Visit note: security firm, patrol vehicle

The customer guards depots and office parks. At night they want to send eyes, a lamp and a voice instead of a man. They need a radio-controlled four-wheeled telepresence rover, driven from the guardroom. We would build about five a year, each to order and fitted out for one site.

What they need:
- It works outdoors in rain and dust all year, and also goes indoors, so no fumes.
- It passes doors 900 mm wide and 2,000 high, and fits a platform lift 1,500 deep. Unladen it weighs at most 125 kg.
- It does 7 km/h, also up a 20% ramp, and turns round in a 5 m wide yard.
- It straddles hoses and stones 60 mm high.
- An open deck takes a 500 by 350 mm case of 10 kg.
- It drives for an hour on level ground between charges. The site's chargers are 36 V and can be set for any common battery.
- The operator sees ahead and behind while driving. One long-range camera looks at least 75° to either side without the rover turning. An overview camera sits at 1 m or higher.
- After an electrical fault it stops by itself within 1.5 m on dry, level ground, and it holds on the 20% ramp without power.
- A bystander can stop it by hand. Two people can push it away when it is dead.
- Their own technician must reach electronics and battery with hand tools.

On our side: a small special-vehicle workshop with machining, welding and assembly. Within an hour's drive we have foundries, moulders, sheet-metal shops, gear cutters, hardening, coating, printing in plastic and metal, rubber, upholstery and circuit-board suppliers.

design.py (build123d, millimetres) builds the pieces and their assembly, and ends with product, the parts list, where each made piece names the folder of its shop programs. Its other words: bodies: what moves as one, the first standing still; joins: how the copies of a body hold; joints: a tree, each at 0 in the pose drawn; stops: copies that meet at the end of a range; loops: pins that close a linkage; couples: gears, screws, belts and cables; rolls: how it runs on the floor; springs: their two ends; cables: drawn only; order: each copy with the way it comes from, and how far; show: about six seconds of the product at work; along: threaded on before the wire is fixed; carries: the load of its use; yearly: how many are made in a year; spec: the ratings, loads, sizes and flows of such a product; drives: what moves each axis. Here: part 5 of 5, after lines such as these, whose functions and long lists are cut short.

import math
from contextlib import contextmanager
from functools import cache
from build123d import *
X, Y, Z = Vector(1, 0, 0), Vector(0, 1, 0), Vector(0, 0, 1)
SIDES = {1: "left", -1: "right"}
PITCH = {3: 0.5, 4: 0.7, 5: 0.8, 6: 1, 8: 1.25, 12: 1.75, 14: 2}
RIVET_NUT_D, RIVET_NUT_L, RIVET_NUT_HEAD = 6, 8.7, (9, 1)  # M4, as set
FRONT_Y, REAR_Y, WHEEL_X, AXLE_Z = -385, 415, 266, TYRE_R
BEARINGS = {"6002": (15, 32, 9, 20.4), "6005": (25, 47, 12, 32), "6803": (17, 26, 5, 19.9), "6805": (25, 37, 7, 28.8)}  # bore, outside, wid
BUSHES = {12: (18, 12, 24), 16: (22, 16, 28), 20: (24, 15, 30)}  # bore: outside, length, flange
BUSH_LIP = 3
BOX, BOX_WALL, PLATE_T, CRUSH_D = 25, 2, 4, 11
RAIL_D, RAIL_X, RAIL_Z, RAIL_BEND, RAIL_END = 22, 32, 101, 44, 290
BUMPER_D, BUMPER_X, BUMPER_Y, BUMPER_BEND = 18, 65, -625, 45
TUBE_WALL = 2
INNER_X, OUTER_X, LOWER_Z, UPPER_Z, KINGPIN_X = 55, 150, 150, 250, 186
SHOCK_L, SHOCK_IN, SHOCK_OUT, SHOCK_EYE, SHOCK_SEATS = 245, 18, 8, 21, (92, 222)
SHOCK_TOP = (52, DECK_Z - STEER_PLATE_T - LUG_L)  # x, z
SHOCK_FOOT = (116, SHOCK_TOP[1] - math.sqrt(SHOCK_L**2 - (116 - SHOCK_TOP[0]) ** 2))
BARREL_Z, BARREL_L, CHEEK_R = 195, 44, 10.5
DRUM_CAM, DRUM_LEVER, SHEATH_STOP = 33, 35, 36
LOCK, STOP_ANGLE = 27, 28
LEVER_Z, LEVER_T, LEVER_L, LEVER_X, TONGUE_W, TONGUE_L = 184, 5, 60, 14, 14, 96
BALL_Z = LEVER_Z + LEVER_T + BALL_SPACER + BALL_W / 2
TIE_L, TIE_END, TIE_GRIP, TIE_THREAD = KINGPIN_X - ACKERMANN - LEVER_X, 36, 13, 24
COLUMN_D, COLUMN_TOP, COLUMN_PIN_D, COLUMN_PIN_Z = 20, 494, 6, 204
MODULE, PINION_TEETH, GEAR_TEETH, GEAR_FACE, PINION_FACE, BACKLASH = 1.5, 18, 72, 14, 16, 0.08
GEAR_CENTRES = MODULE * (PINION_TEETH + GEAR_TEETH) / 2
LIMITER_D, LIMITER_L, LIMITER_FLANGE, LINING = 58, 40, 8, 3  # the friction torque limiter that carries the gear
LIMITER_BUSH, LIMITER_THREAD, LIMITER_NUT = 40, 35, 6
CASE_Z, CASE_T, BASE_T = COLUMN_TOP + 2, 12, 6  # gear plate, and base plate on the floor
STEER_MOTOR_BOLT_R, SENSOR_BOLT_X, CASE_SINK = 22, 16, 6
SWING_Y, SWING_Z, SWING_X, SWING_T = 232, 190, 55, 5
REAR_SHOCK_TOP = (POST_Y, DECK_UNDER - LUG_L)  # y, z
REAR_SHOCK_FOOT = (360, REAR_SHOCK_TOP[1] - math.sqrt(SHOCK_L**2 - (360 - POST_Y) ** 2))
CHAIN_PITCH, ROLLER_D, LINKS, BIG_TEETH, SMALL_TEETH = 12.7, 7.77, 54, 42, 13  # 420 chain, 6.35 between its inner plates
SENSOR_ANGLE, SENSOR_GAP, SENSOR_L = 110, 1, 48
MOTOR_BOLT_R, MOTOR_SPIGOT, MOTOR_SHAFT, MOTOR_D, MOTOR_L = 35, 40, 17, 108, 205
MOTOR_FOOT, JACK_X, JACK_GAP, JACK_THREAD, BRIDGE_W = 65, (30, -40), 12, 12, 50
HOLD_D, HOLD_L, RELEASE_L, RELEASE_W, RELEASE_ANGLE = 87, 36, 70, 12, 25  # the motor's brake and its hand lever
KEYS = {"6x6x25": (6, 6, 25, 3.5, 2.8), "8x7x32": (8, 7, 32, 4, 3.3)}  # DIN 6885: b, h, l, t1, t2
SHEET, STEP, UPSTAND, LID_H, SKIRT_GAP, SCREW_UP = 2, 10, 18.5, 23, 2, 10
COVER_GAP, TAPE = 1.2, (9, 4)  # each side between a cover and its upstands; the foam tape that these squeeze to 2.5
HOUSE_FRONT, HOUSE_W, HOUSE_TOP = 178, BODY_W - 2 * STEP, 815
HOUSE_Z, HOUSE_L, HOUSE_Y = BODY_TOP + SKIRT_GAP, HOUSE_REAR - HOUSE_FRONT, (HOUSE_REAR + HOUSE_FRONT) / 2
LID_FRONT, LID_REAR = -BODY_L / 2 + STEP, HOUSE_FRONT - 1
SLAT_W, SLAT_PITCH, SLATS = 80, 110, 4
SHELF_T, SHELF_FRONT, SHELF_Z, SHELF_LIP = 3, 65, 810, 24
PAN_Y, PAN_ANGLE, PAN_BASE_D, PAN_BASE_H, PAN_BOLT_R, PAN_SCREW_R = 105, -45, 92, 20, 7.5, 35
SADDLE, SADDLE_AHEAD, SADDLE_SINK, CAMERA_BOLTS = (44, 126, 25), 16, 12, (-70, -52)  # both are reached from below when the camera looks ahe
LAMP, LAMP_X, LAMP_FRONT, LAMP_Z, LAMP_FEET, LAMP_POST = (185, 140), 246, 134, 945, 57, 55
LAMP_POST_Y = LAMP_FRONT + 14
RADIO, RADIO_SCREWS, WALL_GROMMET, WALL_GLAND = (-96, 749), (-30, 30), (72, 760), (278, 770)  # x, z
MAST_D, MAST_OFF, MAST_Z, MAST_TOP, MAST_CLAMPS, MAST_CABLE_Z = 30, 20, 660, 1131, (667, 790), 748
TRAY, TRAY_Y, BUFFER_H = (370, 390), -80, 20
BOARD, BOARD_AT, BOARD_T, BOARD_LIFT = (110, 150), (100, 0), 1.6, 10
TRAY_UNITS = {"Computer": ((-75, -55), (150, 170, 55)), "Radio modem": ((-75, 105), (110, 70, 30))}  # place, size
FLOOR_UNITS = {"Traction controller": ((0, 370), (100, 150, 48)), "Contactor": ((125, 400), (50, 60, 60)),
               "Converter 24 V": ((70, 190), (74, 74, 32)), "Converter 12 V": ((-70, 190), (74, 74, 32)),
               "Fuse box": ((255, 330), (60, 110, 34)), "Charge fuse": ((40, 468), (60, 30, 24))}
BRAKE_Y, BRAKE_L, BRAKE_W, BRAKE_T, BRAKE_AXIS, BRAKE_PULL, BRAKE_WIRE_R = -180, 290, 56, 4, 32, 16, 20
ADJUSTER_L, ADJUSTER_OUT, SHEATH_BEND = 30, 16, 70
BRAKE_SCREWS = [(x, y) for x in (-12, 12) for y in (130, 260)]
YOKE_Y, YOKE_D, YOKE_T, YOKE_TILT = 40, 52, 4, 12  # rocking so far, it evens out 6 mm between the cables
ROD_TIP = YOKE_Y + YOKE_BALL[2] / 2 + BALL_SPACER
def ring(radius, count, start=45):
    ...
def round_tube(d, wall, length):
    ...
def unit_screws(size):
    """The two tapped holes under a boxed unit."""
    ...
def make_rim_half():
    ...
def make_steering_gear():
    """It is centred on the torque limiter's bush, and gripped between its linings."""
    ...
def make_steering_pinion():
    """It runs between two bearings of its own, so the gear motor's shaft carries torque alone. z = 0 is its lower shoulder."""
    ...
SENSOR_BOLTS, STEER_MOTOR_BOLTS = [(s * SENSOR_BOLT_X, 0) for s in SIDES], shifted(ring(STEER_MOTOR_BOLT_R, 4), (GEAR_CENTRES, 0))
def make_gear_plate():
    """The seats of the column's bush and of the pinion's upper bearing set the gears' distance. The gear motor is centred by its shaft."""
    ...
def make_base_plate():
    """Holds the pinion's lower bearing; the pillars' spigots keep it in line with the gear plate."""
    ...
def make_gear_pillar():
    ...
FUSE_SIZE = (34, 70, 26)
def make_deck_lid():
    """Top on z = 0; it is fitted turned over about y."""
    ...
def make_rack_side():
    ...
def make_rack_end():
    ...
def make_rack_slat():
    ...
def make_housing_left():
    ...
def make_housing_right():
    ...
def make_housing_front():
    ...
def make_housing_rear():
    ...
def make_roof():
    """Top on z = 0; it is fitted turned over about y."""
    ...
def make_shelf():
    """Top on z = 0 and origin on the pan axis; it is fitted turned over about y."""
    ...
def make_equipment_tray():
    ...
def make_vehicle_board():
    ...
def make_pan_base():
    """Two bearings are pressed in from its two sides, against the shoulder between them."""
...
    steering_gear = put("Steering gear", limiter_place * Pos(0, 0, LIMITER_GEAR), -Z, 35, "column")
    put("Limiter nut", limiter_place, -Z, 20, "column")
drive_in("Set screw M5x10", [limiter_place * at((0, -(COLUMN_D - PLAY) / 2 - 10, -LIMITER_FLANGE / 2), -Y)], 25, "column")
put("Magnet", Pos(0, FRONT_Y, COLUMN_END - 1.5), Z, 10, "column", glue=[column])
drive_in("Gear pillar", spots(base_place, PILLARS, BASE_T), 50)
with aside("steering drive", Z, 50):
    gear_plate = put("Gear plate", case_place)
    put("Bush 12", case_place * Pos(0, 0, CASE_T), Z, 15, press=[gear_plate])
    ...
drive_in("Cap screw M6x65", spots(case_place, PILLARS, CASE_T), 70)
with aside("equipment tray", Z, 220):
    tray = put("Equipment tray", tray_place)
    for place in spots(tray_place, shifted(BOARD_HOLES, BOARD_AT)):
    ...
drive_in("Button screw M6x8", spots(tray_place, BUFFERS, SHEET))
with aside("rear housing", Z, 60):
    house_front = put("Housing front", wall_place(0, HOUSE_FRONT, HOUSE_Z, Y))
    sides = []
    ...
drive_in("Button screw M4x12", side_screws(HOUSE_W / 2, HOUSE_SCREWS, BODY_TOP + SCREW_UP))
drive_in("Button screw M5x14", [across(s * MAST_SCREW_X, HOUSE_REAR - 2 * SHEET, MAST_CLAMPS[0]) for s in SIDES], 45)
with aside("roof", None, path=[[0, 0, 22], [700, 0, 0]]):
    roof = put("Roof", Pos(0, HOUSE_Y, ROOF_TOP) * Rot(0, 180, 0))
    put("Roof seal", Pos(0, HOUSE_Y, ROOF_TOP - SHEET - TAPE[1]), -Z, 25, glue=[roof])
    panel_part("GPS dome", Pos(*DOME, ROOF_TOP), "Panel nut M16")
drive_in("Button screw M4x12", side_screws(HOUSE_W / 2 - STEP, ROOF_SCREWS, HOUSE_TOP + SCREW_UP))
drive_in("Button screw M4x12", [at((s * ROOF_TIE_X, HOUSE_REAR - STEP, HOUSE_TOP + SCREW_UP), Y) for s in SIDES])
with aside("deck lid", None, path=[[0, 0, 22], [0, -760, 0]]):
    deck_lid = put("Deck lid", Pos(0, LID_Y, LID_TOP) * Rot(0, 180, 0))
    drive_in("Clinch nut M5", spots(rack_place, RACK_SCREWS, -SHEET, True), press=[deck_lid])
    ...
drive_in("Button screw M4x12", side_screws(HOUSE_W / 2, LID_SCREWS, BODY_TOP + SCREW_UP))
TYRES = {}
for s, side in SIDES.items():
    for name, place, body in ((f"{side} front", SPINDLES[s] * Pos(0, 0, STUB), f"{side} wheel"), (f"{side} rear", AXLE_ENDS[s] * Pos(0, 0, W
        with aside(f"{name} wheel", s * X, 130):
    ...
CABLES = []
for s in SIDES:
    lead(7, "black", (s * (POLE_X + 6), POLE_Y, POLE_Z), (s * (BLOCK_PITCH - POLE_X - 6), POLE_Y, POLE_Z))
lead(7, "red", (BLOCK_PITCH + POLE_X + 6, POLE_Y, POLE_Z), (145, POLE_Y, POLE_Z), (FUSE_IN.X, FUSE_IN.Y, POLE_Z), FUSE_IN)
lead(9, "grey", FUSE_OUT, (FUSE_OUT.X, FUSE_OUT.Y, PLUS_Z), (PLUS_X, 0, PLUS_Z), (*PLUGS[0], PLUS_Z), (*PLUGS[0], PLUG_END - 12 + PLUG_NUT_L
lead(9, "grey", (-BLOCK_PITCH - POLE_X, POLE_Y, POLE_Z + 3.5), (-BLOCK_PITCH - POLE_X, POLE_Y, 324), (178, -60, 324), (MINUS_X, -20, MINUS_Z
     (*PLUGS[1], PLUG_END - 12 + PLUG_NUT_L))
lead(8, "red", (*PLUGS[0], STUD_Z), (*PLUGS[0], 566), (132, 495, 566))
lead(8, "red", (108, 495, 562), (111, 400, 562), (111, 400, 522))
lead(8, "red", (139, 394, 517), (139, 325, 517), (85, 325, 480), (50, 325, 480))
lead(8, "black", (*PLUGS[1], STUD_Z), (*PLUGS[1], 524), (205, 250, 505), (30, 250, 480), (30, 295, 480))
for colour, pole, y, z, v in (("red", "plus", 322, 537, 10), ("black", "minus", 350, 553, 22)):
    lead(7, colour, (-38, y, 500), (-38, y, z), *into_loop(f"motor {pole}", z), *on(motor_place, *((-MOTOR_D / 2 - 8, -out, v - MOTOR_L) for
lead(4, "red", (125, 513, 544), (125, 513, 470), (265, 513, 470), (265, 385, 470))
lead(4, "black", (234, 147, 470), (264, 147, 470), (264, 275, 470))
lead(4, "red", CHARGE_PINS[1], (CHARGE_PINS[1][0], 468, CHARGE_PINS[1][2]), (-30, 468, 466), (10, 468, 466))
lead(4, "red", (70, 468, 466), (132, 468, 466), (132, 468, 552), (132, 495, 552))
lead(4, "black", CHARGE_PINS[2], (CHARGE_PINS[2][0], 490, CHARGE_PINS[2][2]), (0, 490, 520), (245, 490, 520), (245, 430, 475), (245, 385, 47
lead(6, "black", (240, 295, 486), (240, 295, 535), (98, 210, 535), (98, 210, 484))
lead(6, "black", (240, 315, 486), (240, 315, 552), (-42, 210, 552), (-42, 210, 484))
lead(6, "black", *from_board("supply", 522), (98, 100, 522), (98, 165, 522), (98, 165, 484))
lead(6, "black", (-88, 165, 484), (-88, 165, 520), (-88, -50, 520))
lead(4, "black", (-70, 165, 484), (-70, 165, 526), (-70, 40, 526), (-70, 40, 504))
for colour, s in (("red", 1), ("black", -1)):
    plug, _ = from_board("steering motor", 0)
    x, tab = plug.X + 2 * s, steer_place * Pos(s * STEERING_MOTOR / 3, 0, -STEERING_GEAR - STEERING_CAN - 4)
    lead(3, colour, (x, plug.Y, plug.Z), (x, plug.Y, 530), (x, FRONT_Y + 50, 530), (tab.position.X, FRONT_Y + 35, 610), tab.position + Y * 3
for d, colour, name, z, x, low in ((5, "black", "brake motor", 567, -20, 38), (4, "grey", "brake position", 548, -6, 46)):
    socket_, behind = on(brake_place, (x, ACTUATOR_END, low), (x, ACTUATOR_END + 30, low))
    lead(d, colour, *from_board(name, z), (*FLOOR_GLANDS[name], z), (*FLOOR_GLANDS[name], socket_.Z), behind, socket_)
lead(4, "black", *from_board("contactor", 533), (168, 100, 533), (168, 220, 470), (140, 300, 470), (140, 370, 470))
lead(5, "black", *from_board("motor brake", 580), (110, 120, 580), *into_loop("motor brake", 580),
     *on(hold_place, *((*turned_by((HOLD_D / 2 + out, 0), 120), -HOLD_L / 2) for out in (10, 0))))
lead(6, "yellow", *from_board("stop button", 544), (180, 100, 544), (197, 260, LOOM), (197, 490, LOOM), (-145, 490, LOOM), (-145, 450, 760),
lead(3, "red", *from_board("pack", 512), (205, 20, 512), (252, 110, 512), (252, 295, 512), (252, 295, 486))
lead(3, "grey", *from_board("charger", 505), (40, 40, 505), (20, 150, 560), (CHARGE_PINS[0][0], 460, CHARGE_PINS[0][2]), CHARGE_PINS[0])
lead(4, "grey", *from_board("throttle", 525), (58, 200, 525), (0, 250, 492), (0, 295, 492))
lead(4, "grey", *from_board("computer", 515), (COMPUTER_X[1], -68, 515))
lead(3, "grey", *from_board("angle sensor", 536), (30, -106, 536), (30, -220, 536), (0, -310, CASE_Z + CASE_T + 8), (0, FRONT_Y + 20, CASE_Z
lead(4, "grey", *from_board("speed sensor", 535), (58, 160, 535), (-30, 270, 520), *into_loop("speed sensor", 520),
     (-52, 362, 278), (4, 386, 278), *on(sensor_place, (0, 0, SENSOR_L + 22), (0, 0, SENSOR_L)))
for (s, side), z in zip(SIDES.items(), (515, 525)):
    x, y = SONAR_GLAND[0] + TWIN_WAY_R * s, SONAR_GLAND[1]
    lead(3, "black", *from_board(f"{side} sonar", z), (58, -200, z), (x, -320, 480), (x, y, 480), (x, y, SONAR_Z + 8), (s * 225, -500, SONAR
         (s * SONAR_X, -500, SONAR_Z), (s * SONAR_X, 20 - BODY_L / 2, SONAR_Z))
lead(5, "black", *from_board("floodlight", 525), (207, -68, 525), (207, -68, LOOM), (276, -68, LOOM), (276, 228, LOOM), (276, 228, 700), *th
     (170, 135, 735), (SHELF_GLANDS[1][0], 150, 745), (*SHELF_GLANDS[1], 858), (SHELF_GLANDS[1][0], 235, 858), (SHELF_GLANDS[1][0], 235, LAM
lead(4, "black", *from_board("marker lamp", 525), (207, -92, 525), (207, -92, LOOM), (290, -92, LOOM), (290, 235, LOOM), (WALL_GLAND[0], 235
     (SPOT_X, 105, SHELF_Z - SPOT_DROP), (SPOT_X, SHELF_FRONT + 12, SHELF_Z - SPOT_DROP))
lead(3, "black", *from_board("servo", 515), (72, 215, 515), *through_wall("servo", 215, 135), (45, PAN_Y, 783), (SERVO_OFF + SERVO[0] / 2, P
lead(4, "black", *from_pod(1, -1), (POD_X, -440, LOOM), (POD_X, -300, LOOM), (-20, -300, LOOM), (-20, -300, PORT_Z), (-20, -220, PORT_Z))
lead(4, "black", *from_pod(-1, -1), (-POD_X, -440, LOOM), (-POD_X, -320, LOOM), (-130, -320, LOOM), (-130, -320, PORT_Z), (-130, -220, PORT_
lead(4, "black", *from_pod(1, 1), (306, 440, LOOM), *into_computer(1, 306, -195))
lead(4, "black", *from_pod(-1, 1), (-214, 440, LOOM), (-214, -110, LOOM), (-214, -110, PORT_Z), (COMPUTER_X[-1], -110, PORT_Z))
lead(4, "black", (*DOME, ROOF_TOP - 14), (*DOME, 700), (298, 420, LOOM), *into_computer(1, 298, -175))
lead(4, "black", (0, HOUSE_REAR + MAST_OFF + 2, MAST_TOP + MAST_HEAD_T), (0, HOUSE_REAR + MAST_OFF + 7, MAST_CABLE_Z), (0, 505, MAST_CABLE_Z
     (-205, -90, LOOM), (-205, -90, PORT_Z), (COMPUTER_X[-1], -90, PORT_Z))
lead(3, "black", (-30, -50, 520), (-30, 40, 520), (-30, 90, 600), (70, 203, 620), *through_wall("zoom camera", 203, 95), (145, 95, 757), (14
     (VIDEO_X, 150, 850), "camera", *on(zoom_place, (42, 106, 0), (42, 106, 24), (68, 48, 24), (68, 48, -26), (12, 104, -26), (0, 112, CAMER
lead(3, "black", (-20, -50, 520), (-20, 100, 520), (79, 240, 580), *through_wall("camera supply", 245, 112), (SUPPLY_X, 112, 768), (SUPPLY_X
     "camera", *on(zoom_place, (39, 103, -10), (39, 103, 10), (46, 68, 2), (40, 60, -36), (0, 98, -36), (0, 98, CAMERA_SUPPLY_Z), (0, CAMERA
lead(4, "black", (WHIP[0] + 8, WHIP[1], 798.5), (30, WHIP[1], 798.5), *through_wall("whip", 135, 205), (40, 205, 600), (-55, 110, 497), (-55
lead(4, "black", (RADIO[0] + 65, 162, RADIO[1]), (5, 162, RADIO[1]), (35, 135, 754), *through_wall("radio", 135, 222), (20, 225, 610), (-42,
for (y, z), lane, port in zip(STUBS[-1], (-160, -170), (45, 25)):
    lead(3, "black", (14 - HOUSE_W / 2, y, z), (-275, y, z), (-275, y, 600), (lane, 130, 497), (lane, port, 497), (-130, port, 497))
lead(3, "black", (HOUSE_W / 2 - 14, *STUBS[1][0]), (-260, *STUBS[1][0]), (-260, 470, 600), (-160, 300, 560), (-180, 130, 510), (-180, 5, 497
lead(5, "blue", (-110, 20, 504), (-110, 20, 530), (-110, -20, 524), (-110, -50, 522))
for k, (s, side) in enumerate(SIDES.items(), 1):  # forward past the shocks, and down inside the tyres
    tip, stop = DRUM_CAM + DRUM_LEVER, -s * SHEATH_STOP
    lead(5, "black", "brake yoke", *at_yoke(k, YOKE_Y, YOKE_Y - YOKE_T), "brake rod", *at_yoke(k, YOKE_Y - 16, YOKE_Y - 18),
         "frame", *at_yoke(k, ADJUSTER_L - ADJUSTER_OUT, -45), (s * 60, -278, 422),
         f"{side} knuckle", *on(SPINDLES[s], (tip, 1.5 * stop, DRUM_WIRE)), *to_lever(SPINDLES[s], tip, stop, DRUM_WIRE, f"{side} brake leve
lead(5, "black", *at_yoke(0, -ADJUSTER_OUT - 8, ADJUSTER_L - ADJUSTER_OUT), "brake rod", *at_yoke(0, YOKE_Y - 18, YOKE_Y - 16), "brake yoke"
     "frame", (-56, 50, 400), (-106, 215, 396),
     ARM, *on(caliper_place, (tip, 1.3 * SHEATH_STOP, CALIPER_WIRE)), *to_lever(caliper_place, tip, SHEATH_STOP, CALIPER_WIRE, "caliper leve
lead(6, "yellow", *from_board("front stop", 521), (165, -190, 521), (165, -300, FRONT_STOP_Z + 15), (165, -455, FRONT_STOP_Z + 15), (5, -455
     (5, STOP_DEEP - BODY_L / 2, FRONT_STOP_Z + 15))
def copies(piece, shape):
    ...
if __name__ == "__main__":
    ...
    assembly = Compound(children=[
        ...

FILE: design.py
        *copies("Yoke bearing ball", make_yoke_ball()),  # Yoke bearing ball
        *copies("Cap screw M8x20", cap_screw(8, 20)),  # Cap screw M8x20
        *copies("Button screw M5x12", button_screw(5, 12)),  # Button screw M5x12
        *copies("Rubber buffer", make_rubber_buffer()),  # Rubber buffer
        *copies("Button screw M6x8", button_screw(6, 8)),  # Button screw M6x8
        *copies("Power plug", power_plug(PLUS_D, COUPLING_L)),  # Power plug
        *copies("Minus plug", power_plug(MINUS_D, -COUPLING_L - 4)),  # Minus plug
        *copies("Plug nut", make_plug_nut()),  # Plug nut
        *copies("Base plate", make_base_plate()),  # Base plate
        *copies("Bearing 6803 inner", inner_ring("6803")),  # Bearing 6803 inner
        *copies("Bearing 6803 outer", outer_ring("6803")),  # Bearing 6803 outer
        *copies("Limiter hub", make_limiter_hub()),  # Limiter hub
        *copies("Limiter nut", make_limiter_nut()),  # Limiter nut
        *copies("Set screw M5x10", set_screw(5, 10)),  # Set screw M5x10
        *copies("Steering gear", make_steering_gear()),  # Steering gear
        *copies("Set screw M6x10", set_screw(6, 10)),  # Set screw M6x10
        *copies("Magnet", round_bar(6, 3)),  # Magnet
        *copies("Gear pillar", make_gear_pillar()),  # Gear pillar
        *copies("Gear plate", make_gear_plate()),  # Gear plate
        *copies("Angle sensor", make_angle_sensor()),  # Angle sensor
        *copies("Cap screw M3x12", cap_screw(3, 12)),  # Cap screw M3x12
        *copies("Steering motor", make_steering_motor()),  # Steering motor
        *copies("Steering gearbox", make_steering_gearbox()),  # Steering gearbox
        *copies("Steering shaft", make_steering_shaft()),  # Steering shaft
        *copies("Cap screw M5x14", cap_screw(5, 14)),  # Cap screw M5x14
        *copies("Steering pinion", make_steering_pinion()),  # Steering pinion
        *copies("Cap screw M6x65", cap_screw(6, 65)),  # Cap screw M6x65
        *copies("Equipment tray", make_equipment_tray()),  # Equipment tray
        *copies("Standoff", round_tube(4.2, 0.6, BOARD_LIFT)),  # Standoff
        *copies("Computer", boxed_unit(TRAY_UNITS["Computer"][1], fins=13)),  # Computer
        *copies("Radio modem", boxed_unit(TRAY_UNITS["Radio modem"][1])),  # Radio modem
        *copies("Vehicle board", make_vehicle_board()),  # Vehicle board
        *copies("Cap screw M3x6", cap_screw(3, 6)),  # Cap screw M3x6
        *copies("Housing front", make_housing_front()),  # Housing front
        *copies("Housing left", make_housing_left()),  # Housing left
        *copies("Housing right", make_housing_right()),  # Housing right
        *copies("Housing rear", make_housing_rear()),  # Housing rear
        *copies("Handheld radio", make_handheld_radio()),  # Handheld radio
        *copies("Straight aerial", make_straight_aerial()),  # Straight aerial
        *copies("Aerial nut", thin_nut(6.35, 9, 2)),  # Aerial nut
        *copies("Bent aerial", make_bent_aerial()),  # Bent aerial
        *copies("Stop button barrel", make_stop_body()),  # Stop button barrel
        *copies("Stop button head", make_stop_head()),  # Stop button head
        *copies("Stop button nut", make_stop_nut()),  # Stop button nut
        *copies("Stop button contacts", make_stop_contacts()),  # Stop button contacts
        *copies("Mast clamp", make_mast_clamp()),  # Mast clamp
        *copies("Mast", make_mast()),  # Mast
        *copies("Tube plug 30", tube_plug(MAST_D)),  # Tube plug 30
        *copies("Mast head", make_mast_head()),  # Mast head
        *copies("Dome camera", make_dome_base()),  # Dome camera
        *copies("Dome glass", make_dome_glass()),  # Dome glass
        *copies("Button screw M3x8", button_screw(3, 8)),  # Button screw M3x8
        *copies("Shelf", make_shelf()),  # Shelf
        *copies("Pan base", make_pan_base()),  # Pan base
        *copies("Bearing 6805 inner", inner_ring("6805")),  # Bearing 6805 inner
        *copies("Bearing 6805 outer", outer_ring("6805")),  # Bearing 6805 outer
        *copies("Pan hub", make_pan_hub()),  # Pan hub
        *copies("Camera saddle", make_camera_saddle()),  # Camera saddle
        *copies("Cap screw M4x20", cap_screw(4, 20)),  # Cap screw M4x20
        *copies("Zoom camera", make_zoom_camera()),  # Zoom camera
        *copies("Sun shield", make_sun_shield()),  # Sun shield
        *copies("Camera window", make_camera_window()),  # Camera window
        *copies("Button screw M6x35", button_screw(6, 35)),  # Button screw M6x35
        *copies("Wave washer", make_wave_washer()),  # Wave washer
        *copies("Circlip", make_circlip()),  # Circlip
        *copies("Button screw M4x10", button_screw(4, 10)),  # Button screw M4x10
        *copies("Servo", make_servo()),  # Servo
        *copies("Servo output", make_servo_output()),  # Servo output
        *copies("Lock nut M3", lock_nut(3)),  # Lock nut M3
        *copies("Whip aerial", make_whip_aerial()),  # Whip aerial
        *copies("Marker lamp", make_marker_lamp()),  # Marker lamp
        *copies("Lamp post", make_lamp_post()),  # Lamp post
        *copies("Floodlight", make_floodlight()),  # Floodlight
        *copies("Floodlight LEDs", make_lamp_leds()),  # Floodlight LEDs
        *copies("Floodlight seal", make_lamp_seal()),  # Floodlight seal
        *copies("Floodlight glass", make_lamp_glass()),  # Floodlight glass
        *copies("Cap screw M6x70", cap_screw(6, 70)),  # Cap screw M6x70
        *copies("Button screw M5x14", button_screw(5, 14)),  # Button screw M5x14
        *copies("Roof", make_roof()),  # Roof
        *copies("Roof seal", cover_seal(HOUSE_W - 2 * STEP, HOUSE_L - 2 * STEP, False)),  # Roof seal
        *copies("GPS dome", make_gps_dome()),  # GPS dome
        *copies("Deck lid", make_deck_lid()),  # Deck lid
        *copies("Lid seal", cover_seal(HOUSE_W, LID_REAR - LID_FRONT, True)),  # Lid seal
        *copies("Rack end", make_rack_end()),  # Rack end
        *copies("Rack side", make_rack_side()),  # Rack side
        *copies("Rack slat", make_rack_slat()),  # Rack slat
        *copies("Rim half", make_rim_half()),  # Rim half
        *copies("Tyre", make_tyre()),  # Tyre
        *copies("Valve", make_valve()),  # Valve
        *copies("Button screw M8x12", button_screw(8, 12)),  # Button screw M8x12
    ])


# ---------------------------------------------------------------- the product
def made(material, finish, *names):
    return {name: {"folder": name.lower().replace(" ", "_"), "material": material, "finish": finish} for name in names}


def bought(what, material, finish, grams, *threads, **more):
    return {"bought": what, "material": material, "finish": finish, "grams": grams, **({"threads": list(threads)} if threads else {}), **more}


def thread(d, start, end, male=False, pitch=None):
    return {"male": male, "d": d, "pitch": pitch or PITCH.get(d, 1.5), "from": list(start), "to": list(end)}


def neck(d, length, pitch=None):
    return thread(d, (0, 0, 0), (0, 0, -length), True, pitch)


def tapped_at(d, points, z0, z1):
    return [thread(d, (x, y, z0), (x, y, z1)) for x, y in points]


def cased(what, piece, finish, grams):
    size = {**TRAY_UNITS, **FLOOR_UNITS, "Fuse holder": (None, FUSE_SIZE)}[piece][1]
    return {piece: bought(what, "aluminium and plastic", finish, grams, *tapped_at(4, unit_screws(size), 0, 9))}


def panel_nut(d, high, pitch=1.5, finish="light grey plastic"):
    return bought(f"lock nut M{d} x {pitch}", "pa6", finish, 3, thread(d, (0, 0, 0), (0, 0, high), pitch=pitch))


STEEL, STRONG, SHEET_ALU, BAR_ALU = "mild steel S235", "structural steel S355", "aluminium 5052-H32", "aluminium 6061-T6"
BLACK, SAND, ZINC = "black paint", "#b08a68 paint", "zinc steel"
FRONT_SHOCK = "coil-over shock absorber, 245 mm between eyes, stroke 26, spring 5.5 x 42, 141 free, 26 N/mm"
REAR_SHOCK = "coil-over shock absorber, 245 mm between eyes, stroke 26, spring 6.5 x 45, 141 free, 44 N/mm"
DRIVE_MOTOR = ("brushed dc gear motor 36 V 800 W 28 A, 2750 rpm, planetary reducer 6.5:1, 17 N m, keyed shaft 17, flange and foot, "
               "with spring-applied brake 4 N m 24 V 20 W, latching release lever and its switch")
STEER_MOTOR = "planetary gear motor 56 mm, 24 V 2.2 A, 30 rpm, 10 N m"
ACTUATOR = "ball screw linear actuator 24 V 2 A, 500 N, 40 mm/s, runs back when unpowered, with potentiometer, end switches set to 16 mm, IP65"
LIMITER = "friction torque limiter 58 x 40, 10 to 70 N m, set to 55, bore 20 with keyway, bush 40 for a wheel 14 wide"
YOKE_BEARING, SEAL_TAPE = "spherical plain bearing GE 8 C, 8 x 16 x 8", f"self-adhesive EPDM foam tape {TAPE[0]} x {TAPE[1]}"
DRUM, CALIPER = "cable drum brake 90 mm, back plate with shoes, cam and return springs", "cable disc brake caliper with pads and return spring"
ROD_END, SERVO_UNIT = "female rod end M8, right-hand, bore 8, 10 kN", "hobby servo standard 60 g, digital, 270 deg, 2 N m, 5 V, with metal horn"
ZOOM, FLOOD = "outdoor 27x zoom camera 12 V 6 W with sun shield", "LED floodlight 24 V 12 W, IP65"
DOME_CAMERA, PLUG = "dome camera 12 V 2 W, IP66", "pair of single-pole power plugs 63 A with screw couplings, plus male and minus female"
STOP, MAIN = "emergency stop button 22 mm, 40 mm head, twist release, 2 NC", "battery isolator switch 48 V 63 A, 22 mm, IP65"

STANDARD = {"Cap screw": "ISO4762", "Button screw": "ISO7380", "Hex bolt": "ISO4017", "Set screw": "ISO4026", "Lock nut": "ISO10511",
            "Thin nut": "ISO4035", "Washer": "ISO7089", "Clinch nut": "CLINCH"}

PIECES = {
    **made(STEEL, BLACK, "Deck rail", "Deck bar", "Tail bar", "Crush tube", "Rear post", "Rear sill", "Lower rail", "Front bulkhead", "Rear bulkhead", "Steering plate",
           "Foot plate", "Nose plate", "Shock lug", "Swing lug", "Tray bearer", "Bumper upright", "Bumper bar", "Bumper rung", "Bumper stay", "Bumper strap",
           "Swing bar", "Motor bridge", "Skid", "Skid prong", "Long eye", "Short eye", "Arm web", "Carrier barrel", "Lever hub", "Steering lever"),
    **made(STRONG, BLACK, "Arm bow", "Carrier cheek", "Kingpin", "Spindle", "Brake anchor", "Steering arm", "Motor plate", "Brake plate", "Axle housing"),
    **made("steel C45", ZINC, "Pivot pin", "Pivot sleeve", "Shock sleeve", "Tie rod", "Front hub", "Rear hub", "Drive hub"),
    **made("steel C45", "blackened steel", "Steering gear", "Steering pinion", "Axle sprocket"),
    **made("alloy steel 42CrMo4", ZINC, "Rear axle", "Ball spacer"),
    **made("stainless steel 304", "stainless steel", "Column"),  # not magnetic, for the angle sensor's sake
    **made(STEEL, ZINC, "Hub spacer", "Bearing spacer", "Axle sleeve", "Brake bracket"),
    **made("stainless steel 420", "stainless steel", "Brake disc"),
    **made("steel DC01", "#c4c8cc paint", "Rim half"),
    **made(SHEET_ALU, SAND, "Left wall", "Right wall", "Front wall", "Rear wall", "Floor", "Housing left", "Housing right", "Housing front", "Housing rear"),
    **made("aluminium 6063-T6", SAND, "Deck beam"),
    **made(SHEET_ALU, "aluminium", "Deck lid", "Roof", "Shelf", "Equipment tray", "Battery strap"),
    **made(SHEET_ALU, "#77756c paint", "Rear guard"),
    **made(SHEET_ALU, BLACK, "Battery trough", "Battery lid"),
    **made("aluminium 6063-T6", "aluminium", "Left sill", "Right sill", "Sill cleat", "Rack side", "Rack end", "Rack slat", "Mast"),
    **made(BAR_ALU, "aluminium", "Gear plate", "Base plate", "Gear pillar", "Pan base", "Pan hub", "Camera saddle", "Lamp post", "Mast clamp", "Brake yoke"),
    **made(BAR_ALU, "black anodised aluminium", "Mast head"),
    **made("PA12", "black plastic", "Battery end", "Camera pod"),
    **made("foam", "dark grey foam", "Battery pad", "Strap pad", "Deck seal"),
    **made("FR4", "green", "Vehicle board"),
    **{piece: {"bought": f"{STANDARD[kind]} {size}"} for piece in PLACES for kind, _, size in [piece.rpartition(" ")] if kind in STANDARD},
    "Button screw M8x12": {"bought": "ISO7380 M8x12", "finish": ZINC},
    "Cap screw M8x12": {"bought": "ISO4762 M8x12", "finish": ZINC},
    **{f"Bearing {size} {race}": {"bought": f"BEARING {size}"} for size in BEARINGS for race in ("inner", "outer")},
    **{f"Bush {d}": bought(f"flanged sintered bush {d} x {o} x {l}, flange {f} x {BUSH_LIP}", "sintered bronze", "bronze", round(1.3 * d))
       for d, (o, l, f) in BUSHES.items()},
    **{f"Key {name}": bought(f"parallel key DIN6885 A {b} x {h} x {l}, steel C45", "steel C45", "steel", round(b * h * l * 0.0075)) for name, (b, h, l, _, _) in KEYS.items()},
    "Spring pin": bought("slotted spring pin ISO 8752 6 x 30, heavy duty, 26.04 kN", "spring steel", "oiled spring steel", 4),
    "Circlip": bought("shaft circlip DIN 471 25 x 1.2, groove 23.9 x 1.3", "spring steel", "blackened spring steel", 1.8),
    "Wave washer": bought("wave spring washer 25 x 31 x 0.4, for 25 mm shaft, 2.1 free, 60 N", "spring steel", "bright steel", 0.8, flexible=True),
    "Rivet nut M4": bought("steel M4 rivet nut with a flat head, for sheet to 3 mm, as set", ZINC, ZINC, 1.4, thread(4, (0, 0, -4.2), (0, 0, -RIVET_NUT_L))),
    "Tapping screw": {"bought": "TAPPING 4.2x13"},
    "Standoff": {"bought": f"STANDOFF M3x{BOARD_LIFT}"},
    "Magnet": {"bought": "MAGNET 6x3"},  # magnetised across its diameter
    "Gland M16": bought("cable gland M16 x 1.5, nylon, IP68", "pa6", "light grey plastic", 9, neck(16, 8)),
    "Gland M20": bought("cable gland M20 x 1.5, nylon, IP68", "pa6", "black plastic", 13, neck(20, 8)),
    "Twin gland M16": bought("cable gland M16 x 1.5 with an insert for two 3 mm cables, nylon, IP68", "pa6", "light grey plastic", 9, neck(16, 8)),
    **{f"Panel nut M{d}": panel_nut(d, high) for d, high in ((16, 5), (20, 5), (22, 6), (32, 7))},
    "Aerial nut": bought("SMA nut 1/4-36", "brass", "brass", 0.6, thread(6.35, (0, 0, 0), (0, 0, 2), pitch=0.706)),
    "Grommet 30": bought("push-in sealing grommet, hole 30, for six cables of 3 to 5 mm, IP54", "rubber", "black rubber", 4.5, flexible=True),
    "Grommet 12": bought("push-in cable grommet, hole 12, bore 4", "rubber", "black rubber", 0.5, flexible=True),
    "Sleeved grommet": bought("push-in cable grommet with sleeve, hole 12, bore 4", "rubber", "black rubber", 1.5, flexible=True),
    "Drain valve": bought("push-in duckbill drain valve, hole 12", "rubber", "black rubber", 1, flexible=True),
    "Lid seal": bought(SEAL_TAPE, "foam", "dark grey foam", 11),
    "Roof seal": bought(SEAL_TAPE, "foam", "dark grey foam", 10),
    "Cable adjuster": bought(f"brake cable adjuster M8 x {ADJUSTER_L} for a 5 mm sheath", "steel", ZINC, 10, neck(8, ADJUSTER_L)),
    **{f"Tube plug {d}": bought(f"push-in end plug for tube {d} x {TUBE_WALL}", "TPE", "black plastic", d / 8) for d in (BUMPER_D, RAIL_D, MAST_D)},
    "Square plug": bought(f"push-in end plug for square tube {BOX} x {BOX_WALL}", "TPE", "black plastic", 4),
    "Rubber buffer": bought("rubber buffer mount 20 x 20 M6, two tapped holes", "steel and rubber", "black rubber", 17,
                            thread(6, (0, 0, 0), (0, 0, 8)), thread(6, (0, 0, BUFFER_H), (0, 0, BUFFER_H - 8))),
    # The inner tube isn't drawn; the valve is its own, and a rim tape covers the other half's valve hole
    "Tyre": bought("knobby quad tyre 145/70-6 with inner tube, 75 kg", "rubber", "black rubber", 2100),
    "Valve": bought("tyre valve with cap", "rubber", "black rubber", 8),
    "Front shock body": bought(FRONT_SHOCK, "steel", "grey steel", 300),
    "Front shock rod": bought(FRONT_SHOCK, "steel", "blackened steel", 140),
    "Front spring": bought(FRONT_SHOCK, "spring steel", "#e0a020 paint", 190),
    "Rear shock body": bought(REAR_SHOCK, "steel", "grey steel", 300),
    "Rear shock rod": bought(REAR_SHOCK, "steel", "blackened steel", 140),
    "Rear spring": bought(REAR_SHOCK, "spring steel", "#c0281e paint", 250),
    "Rod end": bought(ROD_END, ZINC, ZINC, 33, thread(8, (0, 0, -ROD_END_H), (0, 0, ROD_END_TL - ROD_END_H))),
    "Rod end ball": bought(ROD_END, "bearing steel", "chrome", 10),
    **{f"{side.title()} drum brake": bought(DRUM, "aluminium", "dark grey paint", 260) for side in SIDES.values()},
    "Drum lever": bought(DRUM, "steel", "brass", 40),
    "Caliper": bought(CALIPER, "aluminium", BLACK, 220),
    "Caliper lever": bought(CALIPER, "steel", ZINC, 40),
    "Drive motor": bought(DRIVE_MOTOR, "steel and aluminium", BLACK, 6200, *tapped_at(6, ring(MOTOR_BOLT_R, 4), 0, -14),
                          *[thread(8, (0, -MOTOR_FOOT, x - SWING_X), (0, JACK_THREAD - MOTOR_FOOT, x - SWING_X)) for x in JACK_X]),
    "Motor brake": bought(DRIVE_MOTOR, "steel", BLACK, 1100),
    "Release lever": bought(DRIVE_MOTOR, "steel", ZINC, 35),
    "Drive shaft": bought(DRIVE_MOTOR, "steel C45", "steel", 120),
    "Motor sprocket": bought("sprocket for 420 chain, 13 teeth, bore 17, keyway 5", "steel C45", "steel", 135, thread(6, (16.5, 0, 13), (10.8, 0, 13))),
    "Chain": bought(f"roller chain 420, {LINKS} pitches, with connecting link", "steel", "blackened steel", 390),
    "Speed sensor": bought("two-channel Hall gear-tooth sensor M12 x 1, 5 V, NPN, gap to 2 mm", "brass", "nickel", 30, thread(12, (0, 0, 0), (0, 0, SENSOR_L), True, 1)),
    "Steering motor": bought(STEER_MOTOR, ZINC, "grey zinc steel", 900),
    "Steering gearbox": bought(STEER_MOTOR, "steel and zinc", "steel", 800, *tapped_at(5, ring(STEER_MOTOR_BOLT_R, 4), 0, -10)),
    "Steering shaft": bought(STEER_MOTOR, "steel C45", "steel", 35),
    "Limiter hub": bought(LIMITER, "steel", "blackened steel", 345, thread(LIMITER_THREAD, (0, 0, -LIMITER_L), (0, 0, LIMITER_GEAR - LINING), True),
                          thread(5, (0, -LIMITER_D / 2, -LIMITER_FLANGE / 2), (0, -COLUMN_D / 2, -LIMITER_FLANGE / 2))),
    "Limiter nut": bought(LIMITER, "steel", "blackened steel", 110, thread(LIMITER_THREAD, (0, 0, 0.5 - LIMITER_L), (0, 0, 0.5 - LIMITER_L + LIMITER_NUT))),
    "Angle sensor": bought("absolute magnetic angle sensor 5 V, 12 bit", "plastic", "black plastic", 15, *tapped_at(3, SENSOR_BOLTS, 0, 8)),
    "Brake actuator": bought(ACTUATOR, "aluminium and steel", "aluminium", 780, *tapped_at(5, BRAKE_SCREWS, BRAKE_T, BRAKE_T + 9)),
    "Brake rod": bought(ACTUATOR, "stainless steel", "chrome", 120, thread(8, (0, ROD_TIP, BRAKE_AXIS), (0, ROD_TIP + 12, BRAKE_AXIS))),
    "Yoke bearing ring": bought(YOKE_BEARING, "bearing steel", "steel", 4),
    "Yoke bearing ball": bought(YOKE_BEARING, "bearing steel", "chrome", 4),
    "Battery": bought("sealed lead-acid battery 12 V 18 Ah", "lead and ABS", "dark grey plastic", 5000),
    **cased("bolt-down fuse 40 A 58 V in its holder", "Fuse holder", "black plastic", 60),
    **cased("reversing dc motor controller 36 V 30 A, 0 to 5 V throttle, cut-off 31.5 V", "Traction controller", "aluminium", 600),
    **cased("dc contactor 48 V 80 A, coil 24 V 6 W", "Contactor", "black plastic", 300),
    **cased("dc converter 36 V to 24 V 10 A, cut-off 30 V", "Converter 24 V", "aluminium", 280),
    **cased("dc converter 36 V to 12 V 10 A, cut-off 30 V", "Converter 12 V", "aluminium", 280),
    **cased("blade fuse box 58 V with minus bar, fuses 10 A, 5 A and 1 A", "Fuse box", "black plastic", 140),
    **cased("blade fuse 5 A 58 V in its holder", "Charge fuse", "black plastic", 35),
    **cased("fanless computer 12 V 25 W with 8-channel video encoder and camera supply", "Computer", "dark grey paint", 1300),
    **cased("radio modem 12 V 8 W, four aerial ports", "Radio modem", "blue paint", 250),
    "Power socket": bought("single-pole panel socket 63 A, M32, female", "pa6 and brass", "black plastic", 70, thread(32, (0, 0, 0), (0, 0, 14), True),
                           thread(PLUS_D, (0, 0, -SOCKET_DROP), (0, 0, COUPLING_L + 4 - SOCKET_DROP))),
    "Minus socket": bought("single-pole panel socket 63 A, M32, male", "pa6 and brass", "black plastic", 70, thread(32, (0, 0, 0), (0, 0, 14), True),
                           thread(MINUS_D, (0, 0, -SOCKET_DROP), (0, 0, -SOCKET_DROP - COUPLING_L), True)),
    "Power plug": bought(PLUG, "pa6 and brass", "#c0281e plastic", 150, thread(PLUS_D, (0, 0, 0), (0, 0, COUPLING_L), True)),
    "Minus plug": bought(PLUG, "pa6 and brass", "#c0281e plastic", 150, thread(MINUS_D, (0, 0, 0), (0, 0, -COUPLING_L - 4))),
    "Plug nut": bought(PLUG, "pa6", "white plastic", 15),
    "Main switch barrel": bought(MAIN, "pa6", "black plastic", 20, neck(22, 20)),
    "Main switch handle": bought(MAIN, "pa6", "red plastic", 10),
    "Main switch contacts": bought(MAIN, "pa6", "grey plastic", 90, thread(22, (0, 0, -14), (0, 0, -20))),
    "Stop button barrel": bought(STOP, "pa6", "yellow plastic", 14, thread(22, (0, 0, -13), (0, 0, -0.5), True)),
    "Stop button nut": bought(STOP, "pa6", "grey plastic", 4, thread(22, (0, 0, -8), (0, 0, -2))),
    "Stop button head": bought(STOP, "pa6", "red plastic", 14),
    "Stop button contacts": bought(STOP, "pa6", "grey plastic", 28),
    "Charge socket": bought("charging socket GX20, 3 pins, 48 V 10 A, with cap", "zinc", "nickel", 25, neck(20, 14)),
    "Sonar": bought("ultrasonic distance sensor 5 V, push-in, 18.5 mm, in a rubber sleeve", "rubber", "black plastic", 9),
    "Bullet camera": bought("bullet camera 12 V 1 W, 24 x 80, IP67", "aluminium and glass", "black", 70),
    "Zoom camera": bought(ZOOM, "aluminium", "#8d939b paint", 950, *tapped_at(6, [(0, y) for y in CAMERA_BOLTS], 0, 12)),
    "Sun shield": bought(ZOOM, "aluminium", "#8fa9c4 paint", 160),
    "Camera window": bought(ZOOM, "glass", "black", 40),
    "Servo": bought(SERVO_UNIT, "pa6", "black plastic", 59),
    "Servo output": bought(SERVO_UNIT, "aluminium", "aluminium", 2),
    "Floodlight": bought(FLOOD, "aluminium", BLACK, 620, *[thread(6, (s * LAMP_FEET, SHELF_Z + LAMP_POST - LAMP_Z, LAMP_FRONT - LAMP_POST_Y),
                                                                  (s * LAMP_FEET, SHELF_Z + LAMP_POST - LAMP_Z + 15, LAMP_FRONT - LAMP_POST_Y)) for s in SIDES]),
    "Floodlight LEDs": bought(FLOOD, "plastic", "#d8d5c0 plastic", 130),
    "Floodlight seal": bought(FLOOD, "silicone", "black rubber", 11),
    "Floodlight glass": bought(FLOOD, "glass", "clear", 114),
    "Marker lamp": bought("LED marker lamp 24 V 1 W, M8 stud", "plastic", "white plastic", 20, neck(8, 12)),
    "Whip aerial": bought("VHF whip aerial with ball foot, M16 stud", "steel", BLACK, 220, neck(16, 14)),
    "Straight aerial": bought("stub aerial 2.4 GHz on SMA bulkhead jack", "plastic", "black plastic", 15, neck(6.35, 14, 0.706)),
    "Bent aerial": bought("swivel stub aerial 2.4 GHz on SMA bulkhead jack", "plastic", "black plastic", 18, neck(6.35, 14, 0.706)),
    "GPS dome": bought("satellite receiver in a dome, 5 V, M16 stud", "ASA", "#8b8a92 plastic", 180, neck(16, 14)),
    "Dome camera": bought(DOME_CAMERA, "aluminium", "dark grey paint", 160),
    "Dome glass": bought(DOME_CAMERA, "PC", "chrome", 30),
    "Handheld radio": bought("handheld two-way radio 5 W with 12 V adapter", "plastic", "black plastic", 280, *tapped_at(4, [(x, 0) for x in RADIO_SCREWS], 0, 8)),
}


def swing_range(pivot, foot, top):
    """The angles of an arm at which its shock is fully out and fully in."""
    a, b = math.dist(pivot, foot), math.dist(pivot, top)
    angle = lambda length: math.degrees(math.acos((a * a + b * b - length * length) / (2 * a * b)))
    return [round(angle(SHOCK_L) - angle(SHOCK_L + change), 2) for change in (SHOCK_OUT, -SHOCK_IN)]


def joint(name, on, place, axis, span=None, kind="hinge", moves=None, **more):
    return {"name": name, "type": kind, "on": on, "moves": moves or name, "at": list(place), "axis": list(axis), **({"range": span} if span else {}), **more}


FRONT_TRAVEL = swing_range((INNER_X, LOWER_Z), SHOCK_FOOT, SHOCK_TOP)
REAR_TRAVEL = swing_range((SWING_Y, SWING_Z), REAR_SHOCK_FOOT, REAR_SHOCK_TOP)
JOINTS = [
    joint("steering", "frame", (0, FRONT_Y, LEVER_Z), Z, [-LOCK, LOCK], moves="column"),
    joint("pinion", "frame", (GEAR_CENTRES, FRONT_Y, CASE_Z), Z),
    joint(ARM, "frame", (0, SWING_Y, SWING_Z), X, REAR_TRAVEL),
    joint(AXLE, ARM, (0, REAR_Y, AXLE_Z), X),
    joint(SHAFT, ARM, motor_place.position, X),
    joint("brake", "frame", (brake_place * Pos(0, ROD_PISTON, BRAKE_AXIS)).position, Y, [0, BRAKE_PULL], "slide", "brake rod"),
    joint("brake yoke", "brake rod", yoke_place.position, Y, [-YOKE_TILT, YOKE_TILT], "ball", holds_by="load"),
    joint("release lever", ARM, hold_place.position, X, [0, RELEASE_ANGLE], holds_by=[release_lever, motor_brake]),
    joint("caliper lever", ARM, caliper_lever_place.position, -X),
    joint("pan", "frame", (0, PAN_Y, SHELF_Z + PAN_BASE_H), Z, [-90 - PAN_ANGLE, 90 - PAN_ANGLE], moves="camera"),
]
LOOPS, STOPS, SPRINGS = [], [], []
COUPLES = [
    {"follows": "pinion", "drive": "steering", "ratio": -GEAR_TEETH / PINION_TEETH, "between": [steering_pinion, steering_gear]},
    {"follows": SHAFT, "drive": AXLE, "ratio": BIG_TEETH / SMALL_TEETH, "between": [motor_sprocket, "Axle sprocket-1"], "belt": "Chain-1"},
    {"follows": "caliper lever", "drive": "brake", "ratio": round(math.degrees(1 / CALIPER_LEVER), 2), "cable": True},
]
for s, side in SIDES.items():
    lower, upper, carrier, knuckle = (f"{side} {part}" for part in ("lower arm", "upper arm", "carrier", "knuckle"))
    JOINTS += [
        joint(lower, "frame", (s * INNER_X, FRONT_Y, LOWER_Z), -s * Y, FRONT_TRAVEL),
        joint(upper, "frame", (s * INNER_X, FRONT_Y, UPPER_Z), -s * Y),
        joint(carrier, lower, (s * OUTER_X, FRONT_Y, LOWER_Z), -s * Y),
        joint(knuckle, carrier, (s * KINGPIN_X, FRONT_Y, BARREL_Z + BARREL_L / 2), Z),
        joint(f"{side} wheel", knuckle, (s * WHEEL_X, FRONT_Y, AXLE_Z), X),
        joint(f"{side} tie rod", "column", (s * LEVER_X, FRONT_Y + LEVER_L, BALL_Z), X, kind="ball"),
        joint(f"{side} brake lever", knuckle, (SPINDLES[s] * Pos(DRUM_CAM, 0, DRUM_BOSS + 6)).position, -X),
    ]
    LOOPS += [{"between": [upper, carrier], "at": [s * OUTER_X, FRONT_Y, UPPER_Z], "axis": [0, 1, 0]},
              {"type": "ball", "between": [f"{side} tie rod", knuckle], "at": [s * (LEVER_X + TIE_L), FRONT_Y + LEVER_L, BALL_Z], "axis": [0, 0, 1]}]
    COUPLES.append({"follows": f"{side} brake lever", "drive": "brake", "ratio": round(math.degrees(1 / DRUM_LEVER), 2), "cable": True})
for name, ((body, rod, spring), foot, top) in SHOCKS.items():
    arm, pin, span = (ARM, X, REAR_TRAVEL) if name == "rear" else (f"{name} lower arm", Y, FRONT_TRAVEL)
    way = (top - foot).normalized()
    JOINTS += [joint(f"{name} shock", arm, foot, pin), joint(f"{name} shock rod", f"{name} shock", foot + way * PISTON_Z, -way, kind="slide")]
    LOOPS.append({"between": [f"{name} shock rod", "frame"], "at": list(top), "axis": list(pin)})
    STOPS += [{"joint": arm, "at": end, "between": [rod, body]} for end in span]
    SPRINGS.append({"copy": spring, "from": [f"{name} shock", list(foot + way * SHOCK_SEATS[0])], "to": [f"{name} shock rod", list(foot + way * SHOCK_SEATS[1])]})
STOPS += [{"joint": "brake", "at": end, "between": brake_actuator[::-1]} for end in (0, BRAKE_PULL)]
STOPS += [{"joint": "release lever", "at": end, "between": [release_lever, motor_brake]} for end in (0, RELEASE_ANGLE)]

product = {
    "name": "Four-wheeled patrol and telepresence rover",
    "yearly": 5,
    "pieces": PIECES,
    "bodies": BODIES,
    # Torques: M6 8, M8 18, M12 40, M14 55 N m. Screws without a lock nut are set with medium threadlocker, and camera pods and domes
    # are bedded in sealant; the joins list neither
    "joins": JOINS,
    "joints": JOINTS,
    "loops": LOOPS,
    "stops": STOPS,
    "couples": COUPLES,
    "springs": SPRINGS,

    # Rails, with the numbers of their cables:
    #   36 V, 40 A: three 12 V 18 Ah blocks (1, 2), pack fuse (3), red plugs (4, 5), main switch (6), contactor (7), traction controller (8, 9).
    #     The fuse box hangs behind the main switch (12, 13).
    #   Charging, 5 A: socket, charge fuse (14), the main switch's battery side (15), and minus (16). The rover charges while it is switched off.
    #   24 V, 10 A: converter from the fuse box (17), to the vehicle board (19). The lamps have a resettable fuse of their own.
    #   12 V, 10 A: converter from the fuse box (18), to computer (20) and radio modem (21).
    #   5 V, 3 A: regulator on the vehicle board, for the microcontroller and, each behind a resettable fuse, the servo and the sensors.
    # Drives and outputs:
    #   drive motor, 28 A: traction controller, 30 A (10, 11), which takes throttle and direction from the board (31).
    #   steering motor, 2.2 A (22, 23), and brake actuator, 2 A (24): one bridge each on the board, limited to 3 A.
    #   contactor coil (26), and the motor brake's coil, 0.8 A (27): one switch each, which the board's watchdog holds shut.
    #   floodlight (37), marker lamp (38): one switch each on the board. Pan servo, 2 A: 5 V and pulse from the board (39).
    # Stopping: each stop button has two channels in a lead of four cores (28, 57), and the board puts the two buttons in series.
    #   One contact lies in the feed of the contactor's coil, the motor brake's
    #   coil and the steering bridge; the other, with the release lever's switch, holds the watchdog that shuts both coils' switches. So either contact,
    #   a lost supply or fuse, a hung microcontroller, the pulled release lever (27) and a plugged-in charger (30) each drop both coils without firmware.
    # Inputs of the board:
    #   brake position (25), pack voltage from the fuse box (29), RS-232 to the computer (32), steering angle (33), axle count (34), sonars (35, 36).
    # Computer, with the supply in each lead: bullet cameras (40 to 43), satellite receiver (44), dome camera (45), modem (53); the zoom camera has two leads (46, 47).
    # Radios: whip (48) and stub aerials (50 to 52) on the modem; the handheld radio on 12 V (49). The brake cables are 54 to 56.
    # The lugs and plugs at the cables' ends, and the ties that hold the loom to the floor, aren't drawn
    "cables": CABLES,
    "order": ORDER,
    "rolls": {"along": [0, -1, 0], "driven_by": AXLE,
              "wheels": [[f"{side} wheel", TYRES[f"{side} front"]] for side in SIDES.values()] + [[AXLE, TYRES[f"{side} rear"]] for side in SIDES.values()]},
    "drives": [
        # 2.8 N m x 6.5 x 3.23 x 0.9. The board caps the axle at 121 rpm, which is 7.8 km/h; the motor could do 131 at full load, and more on the level.
        # The controller's 30 A limit sets the peak.
        {"joint": AXLE, "by": drive_motor, "rated": 53, "peak": 57, "speed": 725, "brake": True},
        # 10 N m x 4 x 0.97; 7.5 rpm. The bridge's 3 A limit sets the peak. At a standstill the cable brakes are off, so the front wheels roll as they steer.
        # A blow on a wheel slips the limiter at 55 N m, which is 14 at the gear motor; the sensor on the column still reads the true angle
        {"joint": "steering", "by": steering_motor, "rated": 39, "peak": 52, "speed": 45},
        {"joint": "brake", "by": brake_actuator, "rated": 500, "peak": 600, "speed": 40},
        {"joint": "pan", "by": servo, "rated": 0.6, "peak": 2, "speed": 120},
    ],
    "carries": [{"on": [f"Rack slat-{k + 1}" for k in range(SLATS)], "newtons": 100}],
    "show": [
        {"light": True, "move": {"pan": -PAN_ANGLE}, "seconds": 0.8},
        {"move": {AXLE: 240}, "seconds": 1.6},
        {"move": {"brake": BRAKE_PULL}, "seconds": 0.4},
        {"move": {"brake": 0}, "seconds": 0.4},
        {"move": {"pan": 110, "steering": LOCK}, "seconds": 1},
        {"move": {"pan": -30, "steering": -LOCK}, "seconds": 1.4},
        {"move": {"pan": 0, "steering": 0}, "seconds": 0.8},
        {"move": {AXLE: 0}, "seconds": 1.4},
    ],
    # The drive motor draws 1,010 W at its rating, its brake's coil 20, and the rest about 90
    "spec": {"grams": 97000, "volts": 36, "watts": 1120},
}
